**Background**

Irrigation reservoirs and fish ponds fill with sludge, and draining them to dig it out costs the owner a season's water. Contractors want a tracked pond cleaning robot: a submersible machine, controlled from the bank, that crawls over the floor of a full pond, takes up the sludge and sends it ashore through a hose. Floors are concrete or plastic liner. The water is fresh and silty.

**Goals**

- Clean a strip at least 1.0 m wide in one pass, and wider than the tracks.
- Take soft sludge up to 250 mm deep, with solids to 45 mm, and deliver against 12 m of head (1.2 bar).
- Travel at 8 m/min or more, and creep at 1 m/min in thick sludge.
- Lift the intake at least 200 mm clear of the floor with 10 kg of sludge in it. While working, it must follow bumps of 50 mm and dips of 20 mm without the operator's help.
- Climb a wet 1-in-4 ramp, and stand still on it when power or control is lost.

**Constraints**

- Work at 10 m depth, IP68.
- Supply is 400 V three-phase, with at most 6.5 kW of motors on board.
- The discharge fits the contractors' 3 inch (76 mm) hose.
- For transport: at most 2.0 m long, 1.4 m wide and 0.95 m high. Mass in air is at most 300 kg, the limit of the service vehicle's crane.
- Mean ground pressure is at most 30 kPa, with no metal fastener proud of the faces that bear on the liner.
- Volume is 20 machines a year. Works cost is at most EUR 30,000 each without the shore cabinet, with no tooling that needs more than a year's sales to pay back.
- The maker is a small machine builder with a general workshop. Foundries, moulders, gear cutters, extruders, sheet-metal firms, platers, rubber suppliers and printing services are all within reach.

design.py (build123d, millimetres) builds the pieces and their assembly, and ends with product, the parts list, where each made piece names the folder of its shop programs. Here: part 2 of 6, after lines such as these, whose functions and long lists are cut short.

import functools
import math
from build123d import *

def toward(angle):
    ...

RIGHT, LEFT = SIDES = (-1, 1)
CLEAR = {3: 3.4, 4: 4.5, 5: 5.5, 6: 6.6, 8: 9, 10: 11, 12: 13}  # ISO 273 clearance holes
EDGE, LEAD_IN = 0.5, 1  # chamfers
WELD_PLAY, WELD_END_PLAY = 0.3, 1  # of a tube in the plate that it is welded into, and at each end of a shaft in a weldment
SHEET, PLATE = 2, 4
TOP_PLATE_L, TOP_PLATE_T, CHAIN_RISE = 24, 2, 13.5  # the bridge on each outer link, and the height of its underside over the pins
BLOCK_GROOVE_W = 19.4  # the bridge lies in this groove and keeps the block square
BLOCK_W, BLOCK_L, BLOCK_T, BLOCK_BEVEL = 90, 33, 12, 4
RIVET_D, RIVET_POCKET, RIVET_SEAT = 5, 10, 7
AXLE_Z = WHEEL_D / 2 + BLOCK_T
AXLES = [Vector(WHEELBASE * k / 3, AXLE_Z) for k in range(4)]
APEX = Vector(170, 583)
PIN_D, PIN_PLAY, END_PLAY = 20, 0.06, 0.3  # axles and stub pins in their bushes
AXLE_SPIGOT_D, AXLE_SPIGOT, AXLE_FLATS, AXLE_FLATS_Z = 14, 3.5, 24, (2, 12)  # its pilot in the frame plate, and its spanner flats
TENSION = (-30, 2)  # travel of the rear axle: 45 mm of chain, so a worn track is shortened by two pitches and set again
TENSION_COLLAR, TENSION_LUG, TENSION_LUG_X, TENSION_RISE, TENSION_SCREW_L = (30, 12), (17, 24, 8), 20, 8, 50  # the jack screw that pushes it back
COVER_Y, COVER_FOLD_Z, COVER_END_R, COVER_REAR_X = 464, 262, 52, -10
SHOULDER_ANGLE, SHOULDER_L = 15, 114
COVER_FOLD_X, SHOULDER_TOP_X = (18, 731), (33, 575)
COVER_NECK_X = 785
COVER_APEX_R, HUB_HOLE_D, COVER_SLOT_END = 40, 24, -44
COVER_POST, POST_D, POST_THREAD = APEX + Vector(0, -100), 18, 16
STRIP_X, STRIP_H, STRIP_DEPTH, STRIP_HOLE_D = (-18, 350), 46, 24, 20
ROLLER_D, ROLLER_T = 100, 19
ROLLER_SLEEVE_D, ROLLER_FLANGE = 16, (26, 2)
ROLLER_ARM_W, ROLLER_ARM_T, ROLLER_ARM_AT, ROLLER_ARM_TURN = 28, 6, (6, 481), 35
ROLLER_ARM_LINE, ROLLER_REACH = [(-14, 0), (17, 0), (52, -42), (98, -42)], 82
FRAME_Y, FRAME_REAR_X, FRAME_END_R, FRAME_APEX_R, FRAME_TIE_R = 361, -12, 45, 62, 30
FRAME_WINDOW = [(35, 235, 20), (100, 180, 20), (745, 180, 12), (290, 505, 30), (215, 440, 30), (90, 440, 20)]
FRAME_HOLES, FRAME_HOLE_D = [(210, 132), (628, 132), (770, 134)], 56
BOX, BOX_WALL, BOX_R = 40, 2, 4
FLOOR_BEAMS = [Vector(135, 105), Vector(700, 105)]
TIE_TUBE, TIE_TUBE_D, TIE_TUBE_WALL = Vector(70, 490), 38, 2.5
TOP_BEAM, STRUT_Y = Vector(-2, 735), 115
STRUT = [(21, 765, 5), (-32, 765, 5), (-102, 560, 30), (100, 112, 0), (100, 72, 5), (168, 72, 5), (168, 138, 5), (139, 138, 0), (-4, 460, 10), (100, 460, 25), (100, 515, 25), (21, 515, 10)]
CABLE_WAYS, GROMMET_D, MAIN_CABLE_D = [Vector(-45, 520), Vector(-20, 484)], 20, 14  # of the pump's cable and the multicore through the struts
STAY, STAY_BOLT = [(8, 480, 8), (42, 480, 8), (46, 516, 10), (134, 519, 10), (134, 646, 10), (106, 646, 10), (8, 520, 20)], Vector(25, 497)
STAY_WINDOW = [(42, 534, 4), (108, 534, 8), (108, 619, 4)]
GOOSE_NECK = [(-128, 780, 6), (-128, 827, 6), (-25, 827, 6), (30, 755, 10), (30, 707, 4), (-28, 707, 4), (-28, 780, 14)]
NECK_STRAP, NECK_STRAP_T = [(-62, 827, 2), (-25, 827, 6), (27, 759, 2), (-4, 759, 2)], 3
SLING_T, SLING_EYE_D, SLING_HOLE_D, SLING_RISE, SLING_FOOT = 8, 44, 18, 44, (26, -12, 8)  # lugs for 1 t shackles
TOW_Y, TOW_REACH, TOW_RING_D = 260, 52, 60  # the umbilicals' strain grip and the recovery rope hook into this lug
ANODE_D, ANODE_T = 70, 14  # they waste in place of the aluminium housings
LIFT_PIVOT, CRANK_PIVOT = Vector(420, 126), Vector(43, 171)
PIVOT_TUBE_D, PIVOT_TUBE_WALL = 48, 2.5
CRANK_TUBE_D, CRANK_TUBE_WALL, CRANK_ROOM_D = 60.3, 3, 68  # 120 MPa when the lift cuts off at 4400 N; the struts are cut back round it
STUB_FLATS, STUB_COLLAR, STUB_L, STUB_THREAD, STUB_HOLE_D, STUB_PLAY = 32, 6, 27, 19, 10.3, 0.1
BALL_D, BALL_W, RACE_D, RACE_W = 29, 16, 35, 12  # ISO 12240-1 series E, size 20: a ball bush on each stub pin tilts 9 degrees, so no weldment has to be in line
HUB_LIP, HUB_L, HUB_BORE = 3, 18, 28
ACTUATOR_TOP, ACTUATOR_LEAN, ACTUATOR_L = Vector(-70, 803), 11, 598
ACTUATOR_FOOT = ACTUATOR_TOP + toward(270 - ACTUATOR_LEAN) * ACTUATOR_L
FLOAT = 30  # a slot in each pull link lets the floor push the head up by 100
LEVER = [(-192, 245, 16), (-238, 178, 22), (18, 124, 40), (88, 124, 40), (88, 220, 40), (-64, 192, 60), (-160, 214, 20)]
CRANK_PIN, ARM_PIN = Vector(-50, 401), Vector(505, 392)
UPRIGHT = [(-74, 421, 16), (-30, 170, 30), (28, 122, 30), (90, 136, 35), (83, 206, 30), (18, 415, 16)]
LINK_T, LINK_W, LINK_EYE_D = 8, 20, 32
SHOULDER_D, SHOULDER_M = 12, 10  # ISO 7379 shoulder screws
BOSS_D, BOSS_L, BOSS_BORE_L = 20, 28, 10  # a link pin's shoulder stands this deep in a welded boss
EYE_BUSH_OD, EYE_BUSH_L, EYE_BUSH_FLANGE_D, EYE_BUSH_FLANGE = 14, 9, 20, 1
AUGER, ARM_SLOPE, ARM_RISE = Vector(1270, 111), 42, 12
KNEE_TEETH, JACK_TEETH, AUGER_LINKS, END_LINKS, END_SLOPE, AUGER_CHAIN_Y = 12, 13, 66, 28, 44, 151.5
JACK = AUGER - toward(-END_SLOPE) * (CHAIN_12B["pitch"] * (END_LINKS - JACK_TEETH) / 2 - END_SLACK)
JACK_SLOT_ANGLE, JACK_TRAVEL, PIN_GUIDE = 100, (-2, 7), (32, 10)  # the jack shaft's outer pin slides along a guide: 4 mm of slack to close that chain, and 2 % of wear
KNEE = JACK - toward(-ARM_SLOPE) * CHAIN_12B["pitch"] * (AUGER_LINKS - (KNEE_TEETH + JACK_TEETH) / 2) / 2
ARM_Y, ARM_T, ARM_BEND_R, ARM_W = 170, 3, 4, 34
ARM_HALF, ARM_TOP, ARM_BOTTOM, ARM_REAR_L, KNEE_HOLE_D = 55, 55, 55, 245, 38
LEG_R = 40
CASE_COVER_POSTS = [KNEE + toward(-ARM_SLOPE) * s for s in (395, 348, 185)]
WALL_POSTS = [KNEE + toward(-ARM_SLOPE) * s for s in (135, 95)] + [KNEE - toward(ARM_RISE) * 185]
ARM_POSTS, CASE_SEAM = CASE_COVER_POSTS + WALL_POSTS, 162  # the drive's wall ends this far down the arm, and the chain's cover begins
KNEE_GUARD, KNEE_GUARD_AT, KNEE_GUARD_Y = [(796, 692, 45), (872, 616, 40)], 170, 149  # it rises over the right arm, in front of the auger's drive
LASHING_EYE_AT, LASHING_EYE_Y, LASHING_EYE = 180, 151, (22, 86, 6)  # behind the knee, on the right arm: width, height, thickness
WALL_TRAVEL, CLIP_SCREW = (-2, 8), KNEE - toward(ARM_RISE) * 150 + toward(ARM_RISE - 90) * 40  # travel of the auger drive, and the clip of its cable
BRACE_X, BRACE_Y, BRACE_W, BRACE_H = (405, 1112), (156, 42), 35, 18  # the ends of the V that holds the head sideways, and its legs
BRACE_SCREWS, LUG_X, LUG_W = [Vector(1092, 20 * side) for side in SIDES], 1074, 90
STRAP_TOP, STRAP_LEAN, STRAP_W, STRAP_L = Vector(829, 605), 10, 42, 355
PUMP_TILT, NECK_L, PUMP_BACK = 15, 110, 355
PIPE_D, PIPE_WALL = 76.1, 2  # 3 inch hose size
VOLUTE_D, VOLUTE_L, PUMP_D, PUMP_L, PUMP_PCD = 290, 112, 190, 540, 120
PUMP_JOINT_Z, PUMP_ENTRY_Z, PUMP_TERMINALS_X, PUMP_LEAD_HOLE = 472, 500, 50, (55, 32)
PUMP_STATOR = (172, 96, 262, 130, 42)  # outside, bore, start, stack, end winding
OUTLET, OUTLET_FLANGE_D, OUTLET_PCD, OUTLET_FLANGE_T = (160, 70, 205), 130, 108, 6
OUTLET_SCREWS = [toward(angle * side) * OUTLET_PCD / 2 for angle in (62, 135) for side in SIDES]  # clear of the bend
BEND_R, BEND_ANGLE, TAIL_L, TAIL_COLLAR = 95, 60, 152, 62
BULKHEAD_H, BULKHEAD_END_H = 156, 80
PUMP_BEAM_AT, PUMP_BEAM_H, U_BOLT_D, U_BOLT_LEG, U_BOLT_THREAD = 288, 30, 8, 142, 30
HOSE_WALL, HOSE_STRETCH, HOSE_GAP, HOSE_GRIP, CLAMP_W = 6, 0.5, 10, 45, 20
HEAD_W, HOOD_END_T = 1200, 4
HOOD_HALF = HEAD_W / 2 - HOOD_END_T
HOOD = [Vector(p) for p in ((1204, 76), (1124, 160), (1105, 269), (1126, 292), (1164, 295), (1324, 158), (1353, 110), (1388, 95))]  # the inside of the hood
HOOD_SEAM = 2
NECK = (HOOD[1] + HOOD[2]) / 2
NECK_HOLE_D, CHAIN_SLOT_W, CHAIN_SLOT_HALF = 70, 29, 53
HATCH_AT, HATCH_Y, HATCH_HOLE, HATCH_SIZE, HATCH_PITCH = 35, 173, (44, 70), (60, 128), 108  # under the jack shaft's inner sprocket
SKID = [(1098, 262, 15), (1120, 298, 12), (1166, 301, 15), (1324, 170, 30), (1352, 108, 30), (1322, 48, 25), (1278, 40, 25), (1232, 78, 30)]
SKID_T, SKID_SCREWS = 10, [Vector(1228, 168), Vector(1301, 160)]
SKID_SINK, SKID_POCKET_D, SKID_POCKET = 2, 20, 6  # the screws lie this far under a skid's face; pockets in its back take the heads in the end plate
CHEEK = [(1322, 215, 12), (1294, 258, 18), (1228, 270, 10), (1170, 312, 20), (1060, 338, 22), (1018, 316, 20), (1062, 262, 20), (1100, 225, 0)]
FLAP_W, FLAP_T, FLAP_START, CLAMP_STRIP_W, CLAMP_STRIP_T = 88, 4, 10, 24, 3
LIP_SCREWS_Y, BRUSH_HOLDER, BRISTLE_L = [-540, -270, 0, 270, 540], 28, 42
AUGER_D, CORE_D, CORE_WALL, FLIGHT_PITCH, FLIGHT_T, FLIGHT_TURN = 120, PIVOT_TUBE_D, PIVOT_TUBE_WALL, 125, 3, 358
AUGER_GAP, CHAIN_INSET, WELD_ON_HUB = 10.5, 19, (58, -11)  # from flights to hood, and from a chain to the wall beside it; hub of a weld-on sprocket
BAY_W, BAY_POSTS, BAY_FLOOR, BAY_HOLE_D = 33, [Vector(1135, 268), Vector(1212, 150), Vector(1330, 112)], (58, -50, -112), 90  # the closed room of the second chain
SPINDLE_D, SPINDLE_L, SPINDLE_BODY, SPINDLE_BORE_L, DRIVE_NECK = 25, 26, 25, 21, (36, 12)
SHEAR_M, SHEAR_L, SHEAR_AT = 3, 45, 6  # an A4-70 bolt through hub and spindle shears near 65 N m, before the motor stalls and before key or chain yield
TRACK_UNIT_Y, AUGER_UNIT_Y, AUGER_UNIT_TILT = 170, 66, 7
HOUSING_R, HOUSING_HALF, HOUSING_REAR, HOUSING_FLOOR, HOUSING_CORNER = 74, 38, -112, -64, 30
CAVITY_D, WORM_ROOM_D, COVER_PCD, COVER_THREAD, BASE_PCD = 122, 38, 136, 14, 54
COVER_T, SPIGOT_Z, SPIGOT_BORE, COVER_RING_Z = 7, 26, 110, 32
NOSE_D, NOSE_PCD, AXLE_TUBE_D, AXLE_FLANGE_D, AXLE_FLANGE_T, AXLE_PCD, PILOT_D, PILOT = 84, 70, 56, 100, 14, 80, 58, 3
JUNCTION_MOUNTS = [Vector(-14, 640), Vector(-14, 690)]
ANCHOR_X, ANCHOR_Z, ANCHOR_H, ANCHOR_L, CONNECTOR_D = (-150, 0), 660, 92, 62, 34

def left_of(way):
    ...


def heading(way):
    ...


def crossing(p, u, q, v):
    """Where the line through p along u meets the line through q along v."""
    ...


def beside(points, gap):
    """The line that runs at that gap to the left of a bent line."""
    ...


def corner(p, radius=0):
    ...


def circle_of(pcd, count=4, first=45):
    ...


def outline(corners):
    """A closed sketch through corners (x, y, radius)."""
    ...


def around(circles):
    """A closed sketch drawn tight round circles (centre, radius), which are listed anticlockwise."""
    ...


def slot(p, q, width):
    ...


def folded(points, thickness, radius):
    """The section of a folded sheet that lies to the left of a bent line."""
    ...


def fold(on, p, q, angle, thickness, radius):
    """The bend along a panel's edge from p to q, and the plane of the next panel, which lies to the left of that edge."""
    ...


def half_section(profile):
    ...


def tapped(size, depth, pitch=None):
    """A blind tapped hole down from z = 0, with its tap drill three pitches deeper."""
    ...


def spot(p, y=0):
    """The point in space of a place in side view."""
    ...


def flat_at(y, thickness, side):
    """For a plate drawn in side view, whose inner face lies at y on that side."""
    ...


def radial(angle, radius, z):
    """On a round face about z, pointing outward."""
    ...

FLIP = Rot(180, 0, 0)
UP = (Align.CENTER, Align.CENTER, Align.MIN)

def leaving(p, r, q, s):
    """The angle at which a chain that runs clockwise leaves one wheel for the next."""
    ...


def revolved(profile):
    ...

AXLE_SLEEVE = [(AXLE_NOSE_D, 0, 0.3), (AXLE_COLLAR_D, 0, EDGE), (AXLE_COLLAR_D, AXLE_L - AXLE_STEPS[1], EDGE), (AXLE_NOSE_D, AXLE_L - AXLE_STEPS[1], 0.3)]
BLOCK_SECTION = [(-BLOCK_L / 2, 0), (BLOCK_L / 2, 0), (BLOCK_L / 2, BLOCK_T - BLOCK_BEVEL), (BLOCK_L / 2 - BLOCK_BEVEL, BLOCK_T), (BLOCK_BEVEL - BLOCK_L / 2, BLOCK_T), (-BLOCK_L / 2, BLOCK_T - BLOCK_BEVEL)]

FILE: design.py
def make_tension_lug():
    """Its edge on x = 0 is welded to the frame plate."""
    high, wide, thick = TENSION_LUG
    with BuildPart() as lug:
        with BuildSketch():
            add(outline([(0, -wide / 2, 0), (high, -wide / 2, 6), (high, wide / 2, 6), (0, wide / 2, 0)]))
        extrude(amount=thick)
        with Locations((TENSION_RISE, 0, thick)):
            Hole(4)
    return lug.part


def make_axle_sleeve():
    with BuildPart() as sleeve:
        revolve(half_section(AXLE_SLEEVE), Axis.Z)
    return sleeve.part


def make_track_block():
    with BuildPart() as block:
        with BuildSketch(Plane.YZ):
            Polygon(*BLOCK_SECTION, align=None)
        extrude(amount=BLOCK_W / 2, both=True)
        Box(BLOCK_GROOVE_W, BLOCK_L, TOP_PLATE_T, align=UP, mode=Mode.SUBTRACT)
        with Locations((0, 0, BLOCK_T)):
            CounterBoreHole(RIVET_D / 2 + 0.05, RIVET_POCKET / 2, BLOCK_T - RIVET_SEAT)
    return block.part


def make_block_rivet():
    grip = RIVET_SEAT
    return revolved([(0, -grip - 3), (8.7, -grip - 3, 2.2), (8.7, -grip), (RIVET_D, -grip), (RIVET_D, 0), (8.7, 0), (8.7, 3, 2.2), (0, 3)])


# ---------------------------------------------------------------- side covers

COVER_POST_L = COVER_Y - FRAME_Y - PLATE - (SHOULDER_L * math.sin(math.radians(SHOULDER_ANGLE)) + 3 * SHEET * (1 - math.cos(math.radians(SHOULDER_ANGLE))))
ROLLER_Z = ROLLER_ARM_LINE[-1][1] - ROLLER_ARM_T
WALL_ROLLER = [(ROLLER_SLEEVE_D + 0.2, 0, EDGE), (ROLLER_D, 0, 3), (ROLLER_D, ROLLER_T, 3), (ROLLER_SLEEVE_D + 0.2, ROLLER_T, EDGE)]
ROLLER_SLEEVE = [(10.2, -ROLLER_FLANGE[1]), (ROLLER_FLANGE[0], -ROLLER_FLANGE[1], EDGE), (ROLLER_FLANGE[0], 0), (ROLLER_SLEEVE_D, 0), (ROLLER_SLEEVE_D, ROLLER_T + 2 * EDGE, 0.3), (10.2, ROLLER_T + 2 * EDGE)]


def make_right_side_cover():
    rear, front = Vector(COVER_REAR_X, AXLE_Z), AXLES[-1]
    with BuildPart() as cover:
        with BuildSketch():
            with BuildLine():
                top, bottom = Vector(0, COVER_END_R), Vector(0, -COVER_END_R)
                Polyline(front + top, (COVER_NECK_X, AXLE_Z + COVER_END_R), (COVER_FOLD_X[1], COVER_FOLD_Z), (COVER_FOLD_X[0], COVER_FOLD_Z), rear + toward(110) * COVER_END_R)
                CenterArc(rear, COVER_END_R, 110, 160)
                Line(rear + bottom, front + bottom)
                CenterArc(front, COVER_END_R, -90, 180)
            make_face()
            with Locations(*AXLES[1:]):
                Circle(CLEAR[10] / 2, mode=Mode.SUBTRACT)
            add(slot(Vector(COVER_SLOT_END + CLEAR[10] / 2, AXLE_Z), Vector(TENSION[1], AXLE_Z), CLEAR[10]), mode=Mode.SUBTRACT)
        extrude(amount=SHEET)
        bend, shoulder = fold(Plane.XY, (COVER_FOLD_X[0], COVER_FOLD_Z), (COVER_FOLD_X[1], COVER_FOLD_Z), -SHOULDER_ANGLE, SHEET, SHEET)
        add(bend)
        start, end = [x - COVER_FOLD_X[0] for x in SHOULDER_TOP_X]
        with BuildSketch(shoulder):
            Polygon((0, 0), (COVER_FOLD_X[1] - COVER_FOLD_X[0], 0), (end, SHOULDER_L), (start, SHOULDER_L), align=None)
        extrude(amount=SHEET)
        bend, gable = fold(shoulder, (start, SHOULDER_L), (end, SHOULDER_L), SHOULDER_ANGLE, SHEET, SHEET)
        add(bend)
        hub, foot = APEX - Vector(gable.origin.X, gable.origin.Y), Vector(end - start)
        flanks = [hub + toward(angle) * COVER_APEX_R for angle in (leaving(Vector(), 0, hub, COVER_APEX_R), leaving(hub, COVER_APEX_R, foot, 0))]
        with BuildSketch(gable):
            with BuildLine():
                Polyline(flanks[1], foot, (0, 0), flanks[0])
                RadiusArc(*flanks, COVER_APEX_R)
            make_face()
            with Locations(hub):
                Circle(HUB_HOLE_D / 2, mode=Mode.SUBTRACT)
        extrude(amount=SHEET)
    return cover.part


def make_left_side_cover():
    return mirror(make_right_side_cover(), Plane.XY)


def post_profile(length, bore=0):
    return [(bore, 0), (POST_D, 0, EDGE), (POST_D, length, EDGE), (bore, length)]


def make_cover_post():
    with BuildPart() as bar:
        revolve(half_section(post_profile(COVER_POST_L)), Axis.Z)
        with Locations(FLIP):
            add(tapped(8, POST_THREAD), mode=Mode.SUBTRACT)
    return bar.part


def make_rear_strip():
    """A channel with its open side on z = 0."""
    half = STRIP_H / 2 - SHEET
    with BuildPart() as strip:
        with BuildSketch(Plane.YZ.offset(STRIP_X[0])):
            add(folded([(-half, 0), (-half, STRIP_DEPTH - SHEET), (half, STRIP_DEPTH - SHEET), (half, 0)], SHEET, SHEET))
        extrude(amount=STRIP_X[1] - STRIP_X[0])
        with Locations(*[(axle.X, 0, STRIP_DEPTH) for axle in AXLES[:2]]):
            Hole(STRIP_HOLE_D / 2)
    return strip.part


def make_roller_arm():
    """Its upper face lies on z = 0."""
    with BuildPart() as arm:
        with BuildSketch(Plane.XZ):
            add(folded(ROLLER_ARM_LINE[::-1], ROLLER_ARM_T, ROLLER_ARM_T + 1))
        extrude(amount=ROLLER_ARM_W / 2, both=True)
        with BuildSketch():
            with Locations(((ROLLER_ARM_LINE[0][0] + ROLLER_ARM_LINE[-1][0]) / 2, 0)):
                RectangleRounded(ROLLER_ARM_LINE[-1][0] - ROLLER_ARM_LINE[0][0], ROLLER_ARM_W, ROLLER_ARM_W / 2 - 2)
        extrude(amount=2 * ROLLER_Z, mode=Mode.INTERSECT)
        with Locations((ROLLER_REACH, 0)):
            Hole(CLEAR[10] / 2 - EDGE / 2)
    return arm.part


def make_wall_roller():
    with BuildPart() as roller:
        revolve(half_section(WALL_ROLLER), Axis.Z)
    return roller.part


def make_roller_sleeve():
    with BuildPart() as sleeve:
        revolve(half_section(ROLLER_SLEEVE), Axis.Z)
    return sleeve.part


# ---------------------------------------------------------------- frame

ANCHOR_SEATS = [ANCHOR_H / 4 * side for side in SIDES]
BLIND_FACE_Y = TRACK_UNIT_Y - HOUSING_HALF - COVER_T
STAY_T, STAY_SCREWS = BLIND_FACE_Y - STRUT_Y - PLATE, [APEX + p for p in circle_of(COVER_PCD) if p.X < 0]


def holes(places, d):
    with BuildSketch(mode=Mode.PRIVATE) as sketch:
        with Locations(*places):
            Circle(d / 2)
    return sketch.sketch


def box_tube(length, high=BOX):
    with BuildPart() as tube:
        with BuildSketch():
            RectangleRounded(high, BOX, BOX_R)
            RectangleRounded(high - 2 * BOX_WALL, BOX - 2 * BOX_WALL, BOX_R - BOX_WALL, mode=Mode.SUBTRACT)
        extrude(amount=length / 2, both=True)
    return tube.part


def round_tube(d, wall, length):
    with BuildPart() as tube:
        with BuildSketch():
            Circle(d / 2)
            Circle(d / 2 - wall, mode=Mode.SUBTRACT)
        extrude(amount=length / 2, both=True)
    return tube.part


def make_frame_plate():
    with BuildPart() as plate:
        with BuildSketch():
            add(around([(Vector(FRAME_REAR_X, AXLE_Z), FRAME_END_R), (AXLES[-1], FRAME_END_R), (APEX, FRAME_APEX_R), (TIE_TUBE, FRAME_TIE_R)]))
            add(outline(FRAME_WINDOW), mode=Mode.SUBTRACT)
            add(holes(FRAME_HOLES, FRAME_HOLE_D), mode=Mode.SUBTRACT)
            add(holes(AXLES[1:], AXLE_SPIGOT_D + 0.2), mode=Mode.SUBTRACT)
            add(holes([LIFT_PIVOT, CRANK_PIVOT], STUB_HOLE_D), mode=Mode.SUBTRACT)
            add(holes([COVER_POST, *[APEX + p for p in circle_of(AXLE_PCD)]], CLEAR[8]), mode=Mode.SUBTRACT)
            add(holes([APEX], PILOT_D + 0.4), mode=Mode.SUBTRACT)
            add(holes([*FLOOR_BEAMS, TIE_TUBE], 10), mode=Mode.SUBTRACT)  # the cross tubes flood and drain here
            add(slot(*[Vector(x, AXLE_Z) for x in TENSION], AXLE_SPIGOT_D + 0.2), mode=Mode.SUBTRACT)
        extrude(amount=PLATE)
    return plate.part


def make_floor_beam():
    return box_tube(2 * FRAME_Y)


def make_top_beam():
    return box_tube(2 * STRUT_Y)


def make_tie_tube():
    return round_tube(TIE_TUBE_D, TIE_TUBE_WALL, 2 * FRAME_Y)


def make_rear_strut():
    with BuildPart() as strut:
        with BuildSketch():
            add(outline(STRUT))
            add(holes([CRANK_PIVOT], CRANK_ROOM_D), mode=Mode.SUBTRACT)
            add(holes(CABLE_WAYS, GROMMET_D), mode=Mode.SUBTRACT)
            add(holes([STAY_BOLT], CLEAR[8]), mode=Mode.SUBTRACT)
            add(holes([TIE_TUBE], TIE_TUBE_D + WELD_PLAY), mode=Mode.SUBTRACT)
            add(holes(JUNCTION_MOUNTS, CLEAR[6]), mode=Mode.SUBTRACT)
            add(holes([TOP_BEAM], 10), mode=Mode.SUBTRACT)
            with Locations(FLOOR_BEAMS[0]):
                RectangleRounded(BOX + WELD_PLAY, BOX + WELD_PLAY, BOX_R, mode=Mode.SUBTRACT)
        extrude(amount=PLATE)
    return strut.part


def make_drive_stay():
    # Fills the gap from a strut to a track drive's blind cover, and holds the drive's inner end
    with BuildPart() as stay:
        with BuildSketch():
            add(outline(STAY))
            add(outline(STAY_WINDOW), mode=Mode.SUBTRACT)
            add(holes([STAY_BOLT], CLEAR[8] + 1), mode=Mode.SUBTRACT)
            add(holes(STAY_SCREWS, CLEAR[6]), mode=Mode.SUBTRACT)
        extrude(amount=STAY_T)
    return stay.part


def make_goose_neck():
    with BuildPart() as neck:
        with BuildSketch():
            add(outline(GOOSE_NECK))
            add(holes([ACTUATOR_TOP], SHOULDER_D + 0.2), mode=Mode.SUBTRACT)
            with Locations(TOP_BEAM):
                RectangleRounded(BOX + WELD_PLAY, BOX + WELD_PLAY, BOX_R, mode=Mode.SUBTRACT)
        extrude(amount=PLATE)
    return neck.part


def make_neck_strap():
    with BuildPart() as strap:
        with BuildSketch():
            add(outline(NECK_STRAP))
        extrude(amount=NECK_STRAP_T)
    return strap.part


def make_lifting_lug():
    """It straddles a box beam that lies on the origin."""
    x, y, r = SLING_FOOT
    with BuildPart() as lug:
        with BuildSketch():
            add(around([(Vector(-x, y), r), (Vector(x, y), r), (Vector(0, SLING_RISE), SLING_EYE_D / 2)]))
            add(holes([(0, SLING_RISE)], SLING_HOLE_D), mode=Mode.SUBTRACT)
            with Locations((0, -BOX / 2)):
                RectangleRounded(BOX + WELD_PLAY, 2 * BOX, BOX_R, mode=Mode.SUBTRACT)
        extrude(amount=SLING_T)
    return lug.part


def make_tow_lug():
    with BuildPart() as lug:
        with BuildSketch():
            add(around([(Vector(-TOW_REACH), SLING_EYE_D / 2), (Vector(), TOW_RING_D / 2)]))
            add(holes([(-TOW_REACH, 0)], SLING_HOLE_D), mode=Mode.SUBTRACT)
            Circle((TIE_TUBE_D + WELD_PLAY) / 2, mode=Mode.SUBTRACT)
        extrude(amount=SLING_T)
    return lug.part


def make_anode():
    return revolved([(CLEAR[8], 0), (ANODE_D, 0), (ANODE_D, ANODE_T, 6), (CLEAR[8], ANODE_T)])


def make_umbilical_anchor():
    """Seen from above, with the face that lies on the strut on y = 0."""
    with BuildPart() as anchor:
        with BuildSketch():
            add(folded([(ANCHOR_X[0], ANCHOR_L), (ANCHOR_X[0], 0), (ANCHOR_X[1], 0)], PLATE, PLATE + 1))
        extrude(amount=ANCHOR_H / 2, both=True)
        with Locations(*[Location((ANCHOR_X[0], ANCHOR_L * 0.6, z), (0, -90, 0)) for z in ANCHOR_SEATS]):
            Hole(12.7, 2 * PLATE)
        with Locations(*[Location((p.X, PLATE, p.Y - ANCHOR_Z), (-90, 0, 0)) for p in JUNCTION_MOUNTS]):
            Hole(CLEAR[6] / 2, PLATE)
    return anchor.part


def make_wet_mate_connector():
    """Its shoulder lies on z = 0, its M25 stem points to -z."""
    return revolved([(17, -18), (25, -18, EDGE), (25, 0), (CONNECTOR_D + 2, 0), (CONNECTOR_D + 2, 10), (CONNECTOR_D - 4, 10), (CONNECTOR_D - 4, 22), (CONNECTOR_D + 4, 22, 1), (CONNECTOR_D + 4, 58, 5),
                     (22, 58), (22, 44), (0, 44), (0, 0), (17, 0)])


def make_connector_nut():
    with BuildPart() as nut:
        with BuildSketch():
            RegularPolygon(15, 6, major_radius=False)
            Circle(12.5, mode=Mode.SUBTRACT)
        extrude(amount=5)
    return nut.part


# ---------------------------------------------------------------- lift linkage

TUBE_INSET = STUB_COLLAR + WELD_END_PLAY + (BALL_W - RACE_W) / 2 + HUB_LIP
TUBE_END_Y, CORE_END_Y = FRAME_Y - TUBE_INSET, HOOD_HALF - TUBE_INSET
LINK_L = (ARM_PIN - CRANK_PIN).length
STUB_JOURNAL = [(0, STUB_COLLAR), (PIN_D - STUB_PLAY, STUB_COLLAR), (PIN_D - STUB_PLAY, STUB_L, 2), (0, STUB_L)]
LINK_BOSS = [(SHOULDER_M, -BOSS_L), (BOSS_D, -BOSS_L, EDGE), (BOSS_D, 0, EDGE), (SHOULDER_D, 0, 0.3), (SHOULDER_D, -BOSS_BORE_L), (SHOULDER_M, -BOSS_BORE_L)]
HUB_SEAT = [(RACE_D, HUB_LIP, EDGE), (RACE_D, HUB_LIP - RACE_W), (HUB_BORE, HUB_LIP - RACE_W)]  # it is bored to size after welding
HUB_PLUG_D, CRANK_PLUG_D = PIVOT_TUBE_D - 2 * PIVOT_TUBE_WALL - 0.4, CRANK_TUBE_D - 2 * CRANK_TUBE_WALL - 0.4
PIVOT_HUB, CRANK_HUB = [[(HUB_BORE, HUB_LIP - HUB_L), (plug, HUB_LIP - HUB_L, LEAD_IN), (plug, 0), (d, 0), (d, HUB_LIP, EDGE), *HUB_SEAT]
                        for d, plug in ((PIVOT_TUBE_D, HUB_PLUG_D), (CRANK_TUBE_D, CRANK_PLUG_D))]  # the tube ends on z = 0


def make_pivot_tube():
    return round_tube(PIVOT_TUBE_D, PIVOT_TUBE_WALL, 2 * TUBE_END_Y)


def make_crank_tube():
    return round_tube(CRANK_TUBE_D, CRANK_TUBE_WALL, 2 * TUBE_END_Y)


def make_pivot_hub():
    with BuildPart() as hub:
        revolve(half_section(PIVOT_HUB), Axis.Z)
    return hub.part


def make_crank_hub():
    with BuildPart() as hub:
        revolve(half_section(CRANK_HUB), Axis.Z)
    return hub.part


def make_stub_pin():
    with BuildPart() as pin:
        with BuildSketch():
            RegularPolygon(STUB_FLATS / 2, 6, major_radius=False)
        extrude(amount=STUB_COLLAR)
        revolve(half_section(STUB_JOURNAL), Axis.Z)
        with Locations(FLIP):
            add(tapped(10, STUB_THREAD), mode=Mode.SUBTRACT)
    return pin.part


def make_link_boss():
    with BuildPart() as boss:
        revolve(half_section(LINK_BOSS), Axis.Z)
    return boss.part


def make_crank_lever():
    with BuildPart() as lever:
        with BuildSketch():
            add(outline(LEVER))
            add(holes([CRANK_PIVOT], CRANK_TUBE_D + WELD_PLAY), mode=Mode.SUBTRACT)
            add(holes([ACTUATOR_FOOT], SHOULDER_D + 0.2), mode=Mode.SUBTRACT)
        extrude(amount=PLATE)
    return lever.part


def make_crank_upright():
    with BuildPart() as upright:
        with BuildSketch():
            add(outline(UPRIGHT))
            add(holes([CRANK_PIVOT], CRANK_TUBE_D + WELD_PLAY), mode=Mode.SUBTRACT)
            add(holes([CRANK_PIN], BOSS_D + WELD_PLAY), mode=Mode.SUBTRACT)
        extrude(amount=PLATE)
    return upright.part


def make_pull_link():
    """The head hangs in the far end of its slot."""
    ends = Vector(LINK_L - FLOAT), Vector(LINK_L)
    with BuildPart() as link:
        with BuildSketch():
            Rectangle(LINK_L, LINK_W, align=(Align.MIN, Align.CENTER))
            Circle(LINK_EYE_D / 2)
            add(slot(*ends, LINK_EYE_D))
            fillet([v for v in vertices() if abs(abs(v.Y) - LINK_W / 2) < 0.01], LINK_EYE_D / 2)
            add(slot(*ends, EYE_BUSH_OD + 0.2), mode=Mode.SUBTRACT)
        extrude(amount=LINK_T)
        with Locations((0, 0, LINK_T)):
            Hole(EYE_BUSH_OD / 2)
    return link.part


# ---------------------------------------------------------------- lift frame

DOWN_ARM, UP_ARM = toward(-ARM_SLOPE), toward(ARM_RISE)
HOOD_OUT, HOOD_CLEAR = beside(HOOD, SHEET), beside(HOOD, SHEET + 1)
PUMP_WAY = toward(180 - PUMP_TILT)
PUMP_FACE = NECK + PUMP_WAY * PUMP_BACK
PUMP_PLACE = Location(Plane(spot(PUMP_FACE), x_dir=spot(toward(90 - PUMP_TILT)), z_dir=spot(PUMP_WAY)))
BULKHEAD_HOLE_D = PIPE_D + 4
U_BOLT_R = (PUMP_D + U_BOLT_D) / 2
ARM_POST_L = ARM_W - ARM_T
BRACE_Z = LIFT_PIVOT.Y + PIVOT_TUBE_D / 2


def on_hood(offset, facet):
    """Where a line beside the auger chain meets that face of the hood."""
    return crossing(KNEE + left_of(DOWN_ARM) * offset, DOWN_ARM, HOOD_CLEAR[facet], HOOD_CLEAR[facet + 1] - HOOD_CLEAR[facet])


def at_knee(front, rear):
    """Where lines beside the two halves of the arm meet."""
    return crossing(KNEE + left_of(DOWN_ARM) * front, DOWN_ARM, KNEE + left_of(UP_ARM) * rear, UP_ARM)


def make_right_arm():
    """A channel in side view, with its flanges toward -z and its rear leg down to the pivot."""
    half, top = ARM_HALF - ARM_T - ARM_BEND_R, ARM_TOP - ARM_T - ARM_BEND_R
    tail, knee, toe = KNEE - UP_ARM * ARM_REAR_L + left_of(UP_ARM) * top, at_knee(half, top), on_hood(half, 3)
    heel, crook = on_hood(-half, 1), at_knee(-half, -ARM_BOTTOM)
    leg = (tail - UP_ARM * 25 - LIFT_PIVOT).normalized()
    hip = crossing(LIFT_PIVOT + left_of(leg) * LEG_R, leg, tail, UP_ARM)
    groin = crossing(LIFT_PIVOT - left_of(leg) * LEG_R, leg, crook, UP_ARM)
    foot = [LIFT_PIVOT - leg * LEG_R + left_of(leg) * LEG_R * side for side in SIDES]
    with BuildPart() as arm:
        with BuildSketch():
            add(outline([*map(corner, (knee, toe, HOOD_CLEAR[3], HOOD_CLEAR[2], heel, crook)), corner(groin, 40), *[corner(p, LEG_R - 5) for p in foot], corner(hip, 45)]))
            add(holes([KNEE], KNEE_HOLE_D), mode=Mode.SUBTRACT)
            add(holes([LIFT_PIVOT], PIVOT_TUBE_D + WELD_PLAY), mode=Mode.SUBTRACT)
            add(holes([ARM_PIN], BOSS_D + WELD_PLAY), mode=Mode.SUBTRACT)
            add(holes(ARM_POSTS[:2], CLEAR[8]), mode=Mode.SUBTRACT)
        extrude(amount=ARM_T)
        for p, q in (tail, knee - UP_ARM), (knee + DOWN_ARM, toe - DOWN_ARM), (heel - DOWN_ARM * 2, crook + DOWN_ARM * 12):
            bend, flange = fold(Plane.XY, p, q, -90, ARM_T, ARM_BEND_R)
            add(bend)
            with BuildSketch(flange):
                Rectangle((q - p).length, ARM_W - ARM_T - ARM_BEND_R, align=Align.MIN)
            extrude(amount=ARM_T)
    return arm.part


def make_left_arm():
    return mirror(make_right_arm(), Plane.XY)


def make_arm_post():
    with BuildPart() as bar:
        revolve(half_section(post_profile(ARM_POST_L, 8)), Axis.Z)
    return bar.part


def on_arm(along, offset):
    """That far down the arm from the knee, and that far above the middle of its chain."""
    return KNEE + DOWN_ARM * along + left_of(DOWN_ARM) * offset


def make_chain_case_wall():
    # Closes the right arm round the knee, and carries the auger's drive
    tail = [KNEE - UP_ARM * (ARM_REAR_L - 20) + left_of(UP_ARM) * offset for offset in (-ARM_BOTTOM, ARM_TOP)]
    end = [on_arm(CASE_SEAM + WALL_TRAVEL[0], ARM_HALF * side) for side in (1, -1)]
    with BuildPart() as wall:
        with BuildSketch():
            add(outline([corner(at_knee(ARM_HALF, ARM_TOP), 10), *[corner(p, 3) for p in end], corner(at_knee(-ARM_HALF, -ARM_BOTTOM), 10), *[corner(p, 20) for p in tail]]))
            add(holes([CLIP_SCREW], CLEAR[6]), mode=Mode.SUBTRACT)
            add(holes([KNEE], PILOT_D + 0.4), mode=Mode.SUBTRACT)
            add(holes([KNEE + p for p in circle_of(NOSE_PCD + 2, first=45 + AUGER_UNIT_TILT)], CLEAR[6]), mode=Mode.SUBTRACT)
            add([slot(*[p + DOWN_ARM * travel for travel in WALL_TRAVEL], CLEAR[8]) for p in WALL_POSTS], mode=Mode.SUBTRACT)
        extrude(amount=PLATE)
    return wall.part


def make_chain_case_cover():
    # With it off, both runs of the auger chain lie open down to the hood, and the drive stays in place
    toe = on_hood(ARM_HALF, 3), HOOD_CLEAR[3], HOOD_CLEAR[2], on_hood(-ARM_HALF, 1)
    with BuildPart() as cover:
        with BuildSketch():
            add(outline([*map(corner, toe), *[corner(on_arm(CASE_SEAM, ARM_HALF * side), 3) for side in SIDES]]))
            add(holes(CASE_COVER_POSTS, CLEAR[8]), mode=Mode.SUBTRACT)
        extrude(amount=SHEET)
    return cover.part


def make_knee_guard():
    # Welded on edge to both top flanges of the right arm
    knee = at_knee(ARM_HALF, ARM_TOP)
    front = crossing(Vector(KNEE_GUARD[-1][0]), Vector(0, 1), knee, DOWN_ARM)
    rear = KNEE - UP_ARM * KNEE_GUARD_AT + left_of(UP_ARM) * ARM_TOP
    with BuildPart() as guard:
        with BuildSketch():
            add(outline([corner(rear), corner(rear + left_of(UP_ARM) * 20, 5), *KNEE_GUARD, corner(front), corner(knee)]))
        extrude(amount=SHEET)
    return guard.part


def make_lashing_eye():
    """Its foot on y = 0 is welded to the arm's flange."""
    wide, high, thick = LASHING_EYE
    with BuildPart() as lug:
        with BuildSketch():
            add(outline([(-wide / 2, 0, 0), (wide / 2, 0, 0), (wide / 2, high, wide / 2 - 1), (-wide / 2, high, wide / 2 - 1)]))
            add(slot(Vector(0, wide), Vector(0, high - wide / 2), wide - 2 * thick), mode=Mode.SUBTRACT)
        extrude(amount=thick)
    return lug.part


def make_knee_strap():
    with BuildPart() as strap:
        with BuildSketch():
            RectangleRounded(STRAP_L, STRAP_W, 5, align=(Align.MIN, Align.CENTER))
        extrude(amount=PLATE)
    return strap.part

def make_head_brace():
    """Seen from above: a V with upturned edges, from the pivot tube to the middle of the hood."""
    heel, tip = [Vector(x, y) for x, y in zip(BRACE_X, BRACE_Y)]
    inner, flip = heel - Vector(0, BRACE_W), lambda p: Vector(p.X, -p.Y)
    notch = crossing(inner, tip - heel, Vector(LUG_X - BRACE_W), Vector(0, 1))
    with BuildPart() as brace:
        with BuildSketch():
            add(outline([corner(notch, 8), *map(corner, (inner, heel, tip, flip(tip), flip(heel), flip(inner))), corner(flip(notch), 8)]))
            add(holes(BRACE_SCREWS, CLEAR[8]), mode=Mode.SUBTRACT)
        extrude(amount=SHEET)
        for p, q in (heel, tip), (flip(tip), flip(heel)):
            bend, flange = fold(Plane.XY, p, q, 90, SHEET, SHEET)
            add(bend)
            with BuildSketch(flange):
                Rectangle((q - p).length, BRACE_H - 2 * SHEET, align=Align.MIN)
            extrude(amount=SHEET)
    return brace.part


def make_brace_lug():
    """Seen from above; its front edge is welded to the back of the hood."""
    front = crossing(Vector(0, BRACE_Z), Vector(1), HOOD_OUT[0], HOOD_OUT[1] - HOOD_OUT[0]).X
    with BuildPart() as lug:
        with BuildSketch():
            add(outline([(front, -LUG_W / 2, 0), (front, LUG_W / 2, 0), (LUG_X, LUG_W / 2, 10), (LUG_X, -LUG_W / 2, 10)]))
            add(holes(BRACE_SCREWS, CLEAR[8]), mode=Mode.SUBTRACT)
        extrude(amount=PLATE)
    return lug.part


def make_pump_bulkhead():
    quarter = [(BULKHEAD_END_H / 2, ARM_Y, 0), (BULKHEAD_H / 2, PUMP_PCD / 2, 30)]
    with BuildPart() as bulkhead:
        with BuildSketch():
            half = quarter + [(x, -y, r) for x, y, r in quarter[::-1]]
            add(outline(half + [(-x, -y, r) for x, y, r in half]))
            Circle(BULKHEAD_HOLE_D / 2, mode=Mode.SUBTRACT)
            add(holes(circle_of(PUMP_PCD), CLEAR[10]), mode=Mode.SUBTRACT)
        extrude(amount=PLATE)
    return bulkhead.part


def make_pump_beam():
    with BuildPart() as beam:
        add(box_tube(2 * (ARM_Y - ARM_T), PUMP_BEAM_H))
        with Locations(*[Location((0, 0, U_BOLT_R * side), (0, 90, 0)) for side in SIDES]):
            Cylinder(CLEAR[8] / 2, 2 * PUMP_BEAM_H, mode=Mode.SUBTRACT)
    return beam.part


def make_u_bolt_pad():
    # Leads a nut's force into the side walls of the beam
    with BuildPart() as pad:
        with BuildSketch():
            RectangleRounded(BOX, BOX, BOX_R)
            Circle(CLEAR[U_BOLT_D] / 2, mode=Mode.SUBTRACT)
        extrude(amount=PLATE)
    return pad.part


def make_pump_u_bolt():
    with BuildPart() as bolt:
        with BuildLine() as path:
            Line((-U_BOLT_LEG, -U_BOLT_R), (0, -U_BOLT_R))
            CenterArc((0, 0), U_BOLT_R, -90, 180)
            Line((0, U_BOLT_R), (-U_BOLT_LEG, U_BOLT_R))
        with BuildSketch(Plane((-U_BOLT_LEG, -U_BOLT_R, 0), z_dir=(1, 0, 0))):
            Circle(U_BOLT_D / 2)
        sweep(path=path.line)
    return bolt.part


# ---------------------------------------------------------------- pump and pipes: z runs from the inlet face to the tail, x points up
# The pump, its suction hose and its outlet flange lie between the tracks

PIPE_BORE = PIPE_D - 2 * PIPE_WALL
NECK_MITRE = heading(HOOD[2] - HOOD[1]) - 90 + PUMP_TILT
NECK_START = SHEET / math.cos(math.radians(NECK_MITRE))
HOSE_L = PUMP_BACK - HOSE_GAP - NECK_L + HOSE_GRIP
HOSE_TAIL = [(PIPE_BORE, 0), (PIPE_D, 0), (PIPE_D, TAIL_COLLAR), (PIPE_D - 3, TAIL_COLLAR + 3)] + [p for z in (85, 105) for p in ((PIPE_D - 3, z), (PIPE_D, z + 1.5), (PIPE_D, z + 4), (PIPE_D - 3, z + 14))] + [
    (PIPE_D - 3, 124), (PIPE_D - 14, TAIL_L), (PIPE_BORE - 14, TAIL_L), (PIPE_BORE - 4, 122), (PIPE_BORE - 4, 55), (PIPE_BORE, 45)]


def make_pump_volute():
    up, side, end = OUTLET
    with BuildPart() as volute:
        with BuildLine(Plane.XZ.offset(-side)) as duct:
            FilletPolyline((50, VOLUTE_L / 2 + 4), (up, VOLUTE_L / 2 + 4), (up, end), radius=50)
        revolve(Plane.XZ * outline([(0, -52, 0), (PIPE_D / 2, -52, 1), (PIPE_D / 2, 0, 0), (76, 0, 0), (76, 14, 0), (VOLUTE_D / 2, 14, 34), (VOLUTE_D / 2, VOLUTE_L - 6, 34), (PUMP_D / 2 + 10, VOLUTE_L - 6, 0),
                                    (PUMP_D / 2 + 10, VOLUTE_L, 0), (0, VOLUTE_L, 0)]), Axis.Z)
        with BuildSketch(Plane((50, side, VOLUTE_L / 2 + 4), z_dir=(1, 0, 0))):
            Circle(PIPE_BORE / 2 + 5)
        sweep(path=duct.line)
        with Locations((up, side, end - 12)):
            Cylinder(OUTLET_FLANGE_D / 2, 12, align=UP)
        revolve(Plane.XZ * outline([(0, -53, 0), (33, -53, 0), (33, 20, 0), (VOLUTE_D / 2 - 6, 20, 28), (VOLUTE_D / 2 - 6, VOLUTE_L - 12, 28), (85, VOLUTE_L - 12, 0), (85, VOLUTE_L + 1, 0), (0, VOLUTE_L + 1, 0)]), Axis.Z, mode=Mode.SUBTRACT)
        with BuildSketch(Plane((50, side, VOLUTE_L / 2 + 4), z_dir=(1, 0, 0))):
            Circle(PIPE_BORE / 2 - 1)
        sweep(path=duct.line, mode=Mode.SUBTRACT)
        with Locations(*circle_of(PUMP_PCD)):
            Cylinder(5, 17, align=UP, mode=Mode.SUBTRACT)
        with Locations(*[Vector(up, side, end - 12) + p for p in OUTLET_SCREWS]):
            Cylinder(4, 12, align=UP, mode=Mode.SUBTRACT)
    return volute.part


def make_pump_impeller():
    with BuildPart() as impeller:
        revolve(half_section([(24, 72), (44, 72, 4), (52, 92), (150, 92), (150, 98), (24, 98)]), Axis.Z)
        with BuildSketch(Plane.XY.offset(74)):
            with PolarLocations(0, 6):
                SlotArc(Edge.make_three_point_arc((20, 0), (46, 12), (58, 38)), 6)
        extrude(amount=18)
    return impeller.part


def make_pump_oil_housing():
    return revolved([(50, 100), (170, 100), (170, VOLUTE_L), (PUMP_D + 20, VOLUTE_L), (PUMP_D + 20, 126, 2), (PUMP_D, 126), (PUMP_D, 196), (72, 196), (72, 176), (60, 176), (60, 168), (50, 168), (50, 160),
                     (PUMP_D - 20, 160), (PUMP_D - 20, 124), (150, 112), (50, 112)])


def make_pump_motor_housing():
    ribs = [p for z in range(300, 440, 24) for p in ((PUMP_D, z), (PUMP_D - 6, z + 3), (PUMP_D - 6, z + 15), (PUMP_D, z + 18))]
    with BuildPart() as housing:
        revolve(half_section([(PUMP_STATOR[0], 196), (PUMP_D, 196), *ribs, (PUMP_D, PUMP_JOINT_Z), (40, PUMP_JOINT_Z), (40, 464), (52, 464), (52, 446), (70, 446), (80, 462), (PUMP_STATOR[0], 462)]), Axis.Z)
        with Locations((*PUMP_LEAD_HOLE, PUMP_JOINT_Z)):
            Hole(7, 12)
    return housing.part


def make_pump_terminal_block():
    with BuildPart() as block:
        with Locations((PUMP_TERMINALS_X, 0, PUMP_JOINT_Z)):
            Box(20, 36, 38, align=UP)
    return block.part


def make_pump_cover():
    with BuildPart() as cover:
        revolve(half_section([(176, PUMP_JOINT_Z), (PUMP_D, PUMP_JOINT_Z), (PUMP_D, PUMP_L, 14), (0, PUMP_L), (0, PUMP_L - 7), (176, PUMP_L - 7, 11)]), Axis.Z)
        with Locations(radial(0, PUMP_D / 2 - 4, PUMP_ENTRY_Z)):
            Cylinder(18, 8, align=UP)
        with Locations(radial(0, PUMP_D / 2 + 4, PUMP_ENTRY_Z)):
            Hole(12.5, 20)
    return cover.part


def stator(outside, bore, start, stack, winding):
    end, wound = start + stack, (outside - 15, bore + 6)
    return revolved([(bore, start), (wound[1], start), (wound[1], start - winding, 4), (wound[0], start - winding, 4), (wound[0], start), (outside, start), (outside, end), (wound[0], end),
                     (wound[0], end + winding, 4), (wound[1], end + winding, 4), (wound[1], end), (bore, end)])


def make_pump_rotor():
    return revolved([(0, 72), (24, 72), (24, 98), (30, 98), (30, 195), (38, 195), (38, 262), (70, 262), (70, 250), (92, 250), (92, 262), (95, 262), (95, 392), (92, 392), (92, 404), (70, 404), (70, 392),
                     (32, 392), (32, 449), (25, 449), (25, 464), (0, 464)])


def make_pump_mechanical_seal():
    return revolved([(30.4, 0), (50, 0), (50, 8), (44, 8), (44, 12), (48, 13), (48, 17), (43, 19), (48, 21), (48, 24), (30.4, 24)])


def make_suction_neck():
    """Its axis meets the inside of the hood at z = 0."""
    with BuildPart() as neck:
        with Locations((0, 0, NECK_L - PIPE_D)):
            add(round_tube(PIPE_D, PIPE_WALL, 2 * PIPE_D))
        split(bisect_by=Plane((0, 0, NECK_START), z_dir=(-math.sin(math.radians(NECK_MITRE)), 0, math.cos(math.radians(NECK_MITRE)))))
    return neck.part


def make_hose_clamp():
    r = PIPE_D / 2 + HOSE_WALL
    with BuildPart() as clamp:
        add(round_tube(2 * r + 1.6, 1, CLAMP_W))
        with Locations(Location((r + 6, 0, 0), (90, 0, 0))):
            Box(11, CLAMP_W, 26)
            Cylinder(3, 56)
    return clamp.part


def make_outlet_flange():
    with BuildPart() as flange:
        with BuildSketch():
            Circle(OUTLET_FLANGE_D / 2)
            Circle(PIPE_BORE / 2, mode=Mode.SUBTRACT)
            add(holes(OUTLET_SCREWS, CLEAR[8]), mode=Mode.SUBTRACT)
        extrude(amount=OUTLET_FLANGE_T)
    return flange.part


def make_outlet_gasket():
    with BuildPart() as gasket:
        extrude(make_outlet_flange().faces().sort_by(Axis.Z)[0], SHEET, dir=(0, 0, 1))
    return gasket.part


def make_outlet_bend():
    with BuildPart() as bend:
        with BuildSketch():
            Circle(PIPE_D / 2)
            Circle(PIPE_BORE / 2, mode=Mode.SUBTRACT)
        revolve(axis=Axis((BEND_R, 0, 0), (0, 1, 0)), revolution_arc=BEND_ANGLE)
    return bend.part


def make_hose_tail():
    with BuildPart() as tail:
        revolve(half_section(HOSE_TAIL), Axis.Z)
    return tail.part


# ---------------------------------------------------------------- head

LIP_WAY, SKIRT_WAY = (HOOD[-1] - HOOD[-2]).normalized(), (HOOD[0] - HOOD[1]).normalized()
LIP_SCREW = HOOD_OUT[-2] + LIP_WAY * (FLAP_START + CLAMP_STRIP_W / 2)
BRUSH_SCREW = HOOD_OUT[0] - SKIRT_WAY * BRUSH_HOLDER / 2
HOOD_IN, DOWN_END = beside(HOOD, -WELD_PLAY / 2), toward(-END_SLOPE)
JACK_WALL_Y, END_CHAIN_Y, BAY_Y = AUGER_CHAIN_Y - CHAIN_INSET, HOOD_HALF - CHAIN_INSET, HOOD_HALF - BAY_W - SHEET
JACK_ENDS_Y, CORE_START_Y = (-CORE_END_Y, -JACK_WALL_Y - TUBE_INSET), SPINDLE_BODY + DRIVE_NECK[1] + HUB_LIP - CORE_END_Y
TROUGH = [crossing(AUGER - DOWN_END * (AUGER_D / 2 + AUGER_GAP), left_of(DOWN_END), HOOD_IN[k], HOOD_IN[k + 1] - HOOD_IN[k]) for k in (0, 4)]  # the edges of the tunnel's floor
TUNNEL_W, TUNNEL_L = (TROUGH[1] - TROUGH[0]).length, BAY_Y - JACK_WALL_Y
AUGER_SPINDLE = [(0, -SPINDLE_BODY - SPINDLE_L), (SPINDLE_D - 0.05, -SPINDLE_BODY - SPINDLE_L, LEAD_IN), (SPINDLE_D - 0.05, -SPINDLE_BODY), (CORE_D, -SPINDLE_BODY, EDGE), (CORE_D, HUB_LIP, EDGE),
                 *HUB_SEAT, (HUB_BORE, HUB_LIP - SPINDLE_BORE_L), (0, HUB_LIP - SPINDLE_BORE_L)]
DRIVE_HUB_END = HUB_LIP + DRIVE_NECK[1]
DRIVE_HUB = [(SPINDLE_D, DRIVE_HUB_END - SPINDLE_L), (HUB_PLUG_D, DRIVE_HUB_END - SPINDLE_L, LEAD_IN), (HUB_PLUG_D, 0), (CORE_D, 0), (CORE_D, HUB_LIP, EDGE), (DRIVE_NECK[0], HUB_LIP),
             (DRIVE_NECK[0], DRIVE_HUB_END, EDGE), (SPINDLE_D, DRIVE_HUB_END, EDGE)]  # the core ends on z = 0
SPINDLE_HOLE, DRIVE_HUB_HOLE = radial(90, SPINDLE_D / 2, -SPINDLE_BODY - SHEAR_AT), radial(90, DRIVE_NECK[0] / 2, DRIVE_HUB_END - SHEAR_AT)
SKID_SINK_D = 2.24 * 6 + 2 * SKID_SINK
JACK_SLOT = [JACK + toward(JACK_SLOT_ANGLE) * travel for travel in JACK_TRAVEL]
JACK_SLOT_MIDDLE = (JACK_SLOT[0] + JACK_SLOT[1]) / 2
LEFT_POCKETS = [(AUGER, SKID_POCKET_D)]
RIGHT_POCKETS = [*[(p, SKID_POCKET_D) for p in (AUGER, *BAY_POSTS)], (JACK_SLOT_MIDDLE, SKID_POCKET_D + JACK_TRAVEL[1] - JACK_TRAVEL[0])]
HATCH_SCREWS = [(0, HATCH_PITCH / 2 * side) for side in SIDES]


def on_sheet(p, way, y):
    """On the outside of the hood, which runs that way there; z points outward."""
    return Location(Plane(spot(p, y), x_dir=spot(way), z_dir=spot(left_of(way))))


IN_HOOD = flat_at(0, 0, RIGHT).inverse()  # the hood's sheets are drawn in side view, with z to the right
HATCH = on_sheet(HOOD_OUT[1] + SKIRT_WAY * HATCH_AT, -SKIRT_WAY, -HATCH_Y)


def hood_sheet(line, screw, way):
    with BuildPart() as sheet:
        extrude(folded(line, SHEET, SHEET), HOOD_HALF, both=True)
        with Locations(*[IN_HOOD * on_sheet(screw, way, y) for y in LIP_SCREWS_Y]):
            Hole(CLEAR[6] / 2, 2 * SHEET)
    return sheet.part


def chain_notch(facet, offset):
    """The way for the auger chain through a face of the hood, from its seam to that offset from the chain's middle."""
    end = on_hood(offset, facet)
    way = HOOD[facet + 1] - HOOD[facet]
    with BuildPart(mode=Mode.PRIVATE) as notch:
        with Locations(IN_HOOD * on_sheet(end, way, -AUGER_CHAIN_Y)):
            Box(100, CHAIN_SLOT_W, 70, align=(Align.MIN if offset < 0 else Align.MAX, Align.CENTER, Align.CENTER))
    return notch.part


def make_hood_back():
    with BuildPart() as back:
        add(hood_sheet(HOOD[:HOOD_SEAM + 1], BRUSH_SCREW, -SKIRT_WAY))
        add(chain_notch(1, -CHAIN_SLOT_HALF), mode=Mode.SUBTRACT)
        with Locations(IN_HOOD * on_sheet(NECK, HOOD[2] - HOOD[1], 0)):
            Hole(NECK_HOLE_D / 2, 2 * SHEET)
        with BuildSketch(Plane(IN_HOOD * HATCH)):
            RectangleRounded(*HATCH_HOLE, 8)
            add(holes(HATCH_SCREWS, CLEAR[6]))
        extrude(amount=-2 * SHEET, mode=Mode.SUBTRACT)
    return back.part


def make_tunnel_hatch():
    # Behind it fingers lead the auger chain round the jack sprocket, and its connecting link goes in from the open side of the tunnel
    with BuildPart() as hatch:
        with BuildSketch():
            RectangleRounded(*HATCH_SIZE, 8)
            add(holes(HATCH_SCREWS, CLEAR[6]), mode=Mode.SUBTRACT)
        extrude(amount=SHEET)
    return hatch.part


def make_hood_deck():
    with BuildPart() as deck:
        add(hood_sheet(HOOD[HOOD_SEAM:], LIP_SCREW, LIP_WAY))
        add(chain_notch(3, CHAIN_SLOT_HALF + 4), mode=Mode.SUBTRACT)
    return deck.part


def end_plate(screws=(), slots=()):
    rim = beside(HOOD, 2 * SHEET)
    with BuildPart() as end:
        with BuildSketch():
            add(outline([*[corner(p, 4) for p in rim[:-1]], *[corner(AUGER + toward(angle) * (AUGER_D / 2 + 6), 30) for angle in (-55, -95)]]))
            add([holes([AUGER], STUB_HOLE_D)] + [slot(*ends, STUB_HOLE_D) for ends in slots], mode=Mode.SUBTRACT)
            add([holes([p], CLEAR[6]) for p in SKID_SCREWS] + [holes([p], CLEAR[8]) for p in screws], mode=Mode.SUBTRACT)
        extrude(amount=HOOD_END_T)
    return end.part


def make_hood_end():
    return end_plate()


def make_chain_bay_cover():
    # The hood's right end, which is screwed on and carries the pins of jack shaft and auger
    return end_plate(BAY_POSTS, [JACK_SLOT])


def make_pin_guide():
    # A flat of the jack shaft's outer pin slides along it, so the pin can't turn while its screw is set from outside
    with BuildPart() as guide:
        with BuildSketch():
            RectangleRounded(*PIN_GUIDE, 2)
        extrude(amount=PLATE)
    return guide.part


def make_chain_bay_wall():
    # Shuts the second chain off from the sludge; three flanges toward +z are the bay's floor, and it drains between them
    floor = [HOOD_IN[6] + (HOOD_IN[5] - HOOD_IN[6]).normalized() * 6, *[AUGER + toward(angle) * BAY_FLOOR[0] for angle in BAY_FLOOR[1:]], HOOD_IN[0] - SKIRT_WAY * 14]
    with BuildPart() as wall:
        with BuildSketch():
            add(outline([*[corner(p, 3) for p in HOOD_IN[1:6]], *map(corner, floor)]))
            add(holes([JACK], BAY_HOLE_D), mode=Mode.SUBTRACT)
            add(holes([AUGER], CORE_D + 1.5), mode=Mode.SUBTRACT)
        extrude(amount=SHEET)
        for p, q, (start, end) in zip(floor, floor[1:], ((2, 1), (1, 1), (1, 13))):
            p, q = p + (q - p).normalized() * start, q - (q - p).normalized() * end
            bend, flange = fold(Plane.XY, p, q, 90, SHEET, SHEET)
            add(bend)
            with BuildSketch(flange):
                Rectangle((q - p).length, BAY_W - SHEET - EDGE, align=Align.MIN)
            extrude(amount=SHEET)
    return wall.part


def make_bay_post():
    with BuildPart() as bar:
        revolve(half_section(post_profile(BAY_W, 8)), Axis.Z)
    return bar.part


# Two walls across the hood make the pump draw from the auger's middle; the right one carries the jack shaft, and a driver reaches its screw through the left one
def hood_wall(thickness, hole):
    with BuildPart() as wall:
        with BuildSketch():
            add(outline([corner(TROUGH[0]), *[corner(p, 3) for p in HOOD_IN[1:5]], corner(TROUGH[1])]))
            add(holes([JACK], hole), mode=Mode.SUBTRACT)
        extrude(amount=thickness)
    return wall.part


def make_jack_wall():
    return hood_wall(PLATE, STUB_HOLE_D)


def make_throat_wall():
    return hood_wall(SHEET, 12)


def make_tunnel_floor():
    with BuildPart() as floor:
        with BuildSketch():
            Rectangle(TUNNEL_W, TUNNEL_L)
        extrude(amount=SHEET)
    return floor.part


def make_jack_tube():
    return round_tube(CORE_D, CORE_WALL, JACK_ENDS_Y[1] - JACK_ENDS_Y[0])


def cross_drilled(profile, seat):
    with BuildPart() as part:
        revolve(half_section(profile), Axis.Z)
        with Locations(seat):
            Hole(SHEAR_M / 2 + 0.05)
    return part.part


def make_auger_spindle():
    return cross_drilled(AUGER_SPINDLE, SPINDLE_HOLE)


def make_auger_drive_hub():
    return cross_drilled(DRIVE_HUB, DRIVE_HUB_HOLE)


def skid(pockets):
    """Its back lies on z = 0."""
    with BuildPart() as plate:
        with BuildSketch():
            add(outline(SKID))
        extrude(amount=SKID_T)
        with BuildSketch():
            add([holes([p], d) for p, d in pockets])
        extrude(amount=SKID_POCKET, mode=Mode.SUBTRACT)
        with Locations(*[(p.X, p.Y, SKID_T) for p in SKID_SCREWS]):
            CounterSinkHole(CLEAR[6] / 2, SKID_SINK_D / 2, counter_sink_angle=90)
    return plate.part


def make_right_skid():
    return skid(RIGHT_POCKETS)


def make_left_skid():
    return mirror(skid(LEFT_POCKETS), Plane.XY)


def make_hood_cheek():
    ends = [crossing(Vector(p[:2]), left_of(b - a), a, b - a) for p, a, b in ((CHEEK[-1], *HOOD_OUT[1:3]), (CHEEK[0], *HOOD_OUT[4:6]))]
    with BuildPart() as cheek:
        with BuildSketch():
            add(outline([*CHEEK, *map(corner, (ends[0], *HOOD_OUT[2:5], ends[1]))]))
            add(holes(ARM_POSTS[:2], CLEAR[8]), mode=Mode.SUBTRACT)
        extrude(amount=PLATE)
    return cheek.part


def lip_strip(width, thickness):
    with BuildPart() as strip:
        with BuildSketch():
            with Locations(((width - CLAMP_STRIP_W) / 2, 0)):
                RectangleRounded(width, 2 * HOOD_HALF - 4, 3)
            add(holes([(0, y) for y in LIP_SCREWS_Y], CLEAR[6]), mode=Mode.SUBTRACT)
        extrude(amount=thickness)
    return strip.part


def make_front_flap():
    return lip_strip(FLAP_W, FLAP_T)


def make_flap_clamp_strip():
    return lip_strip(CLAMP_STRIP_W, CLAMP_STRIP_T)
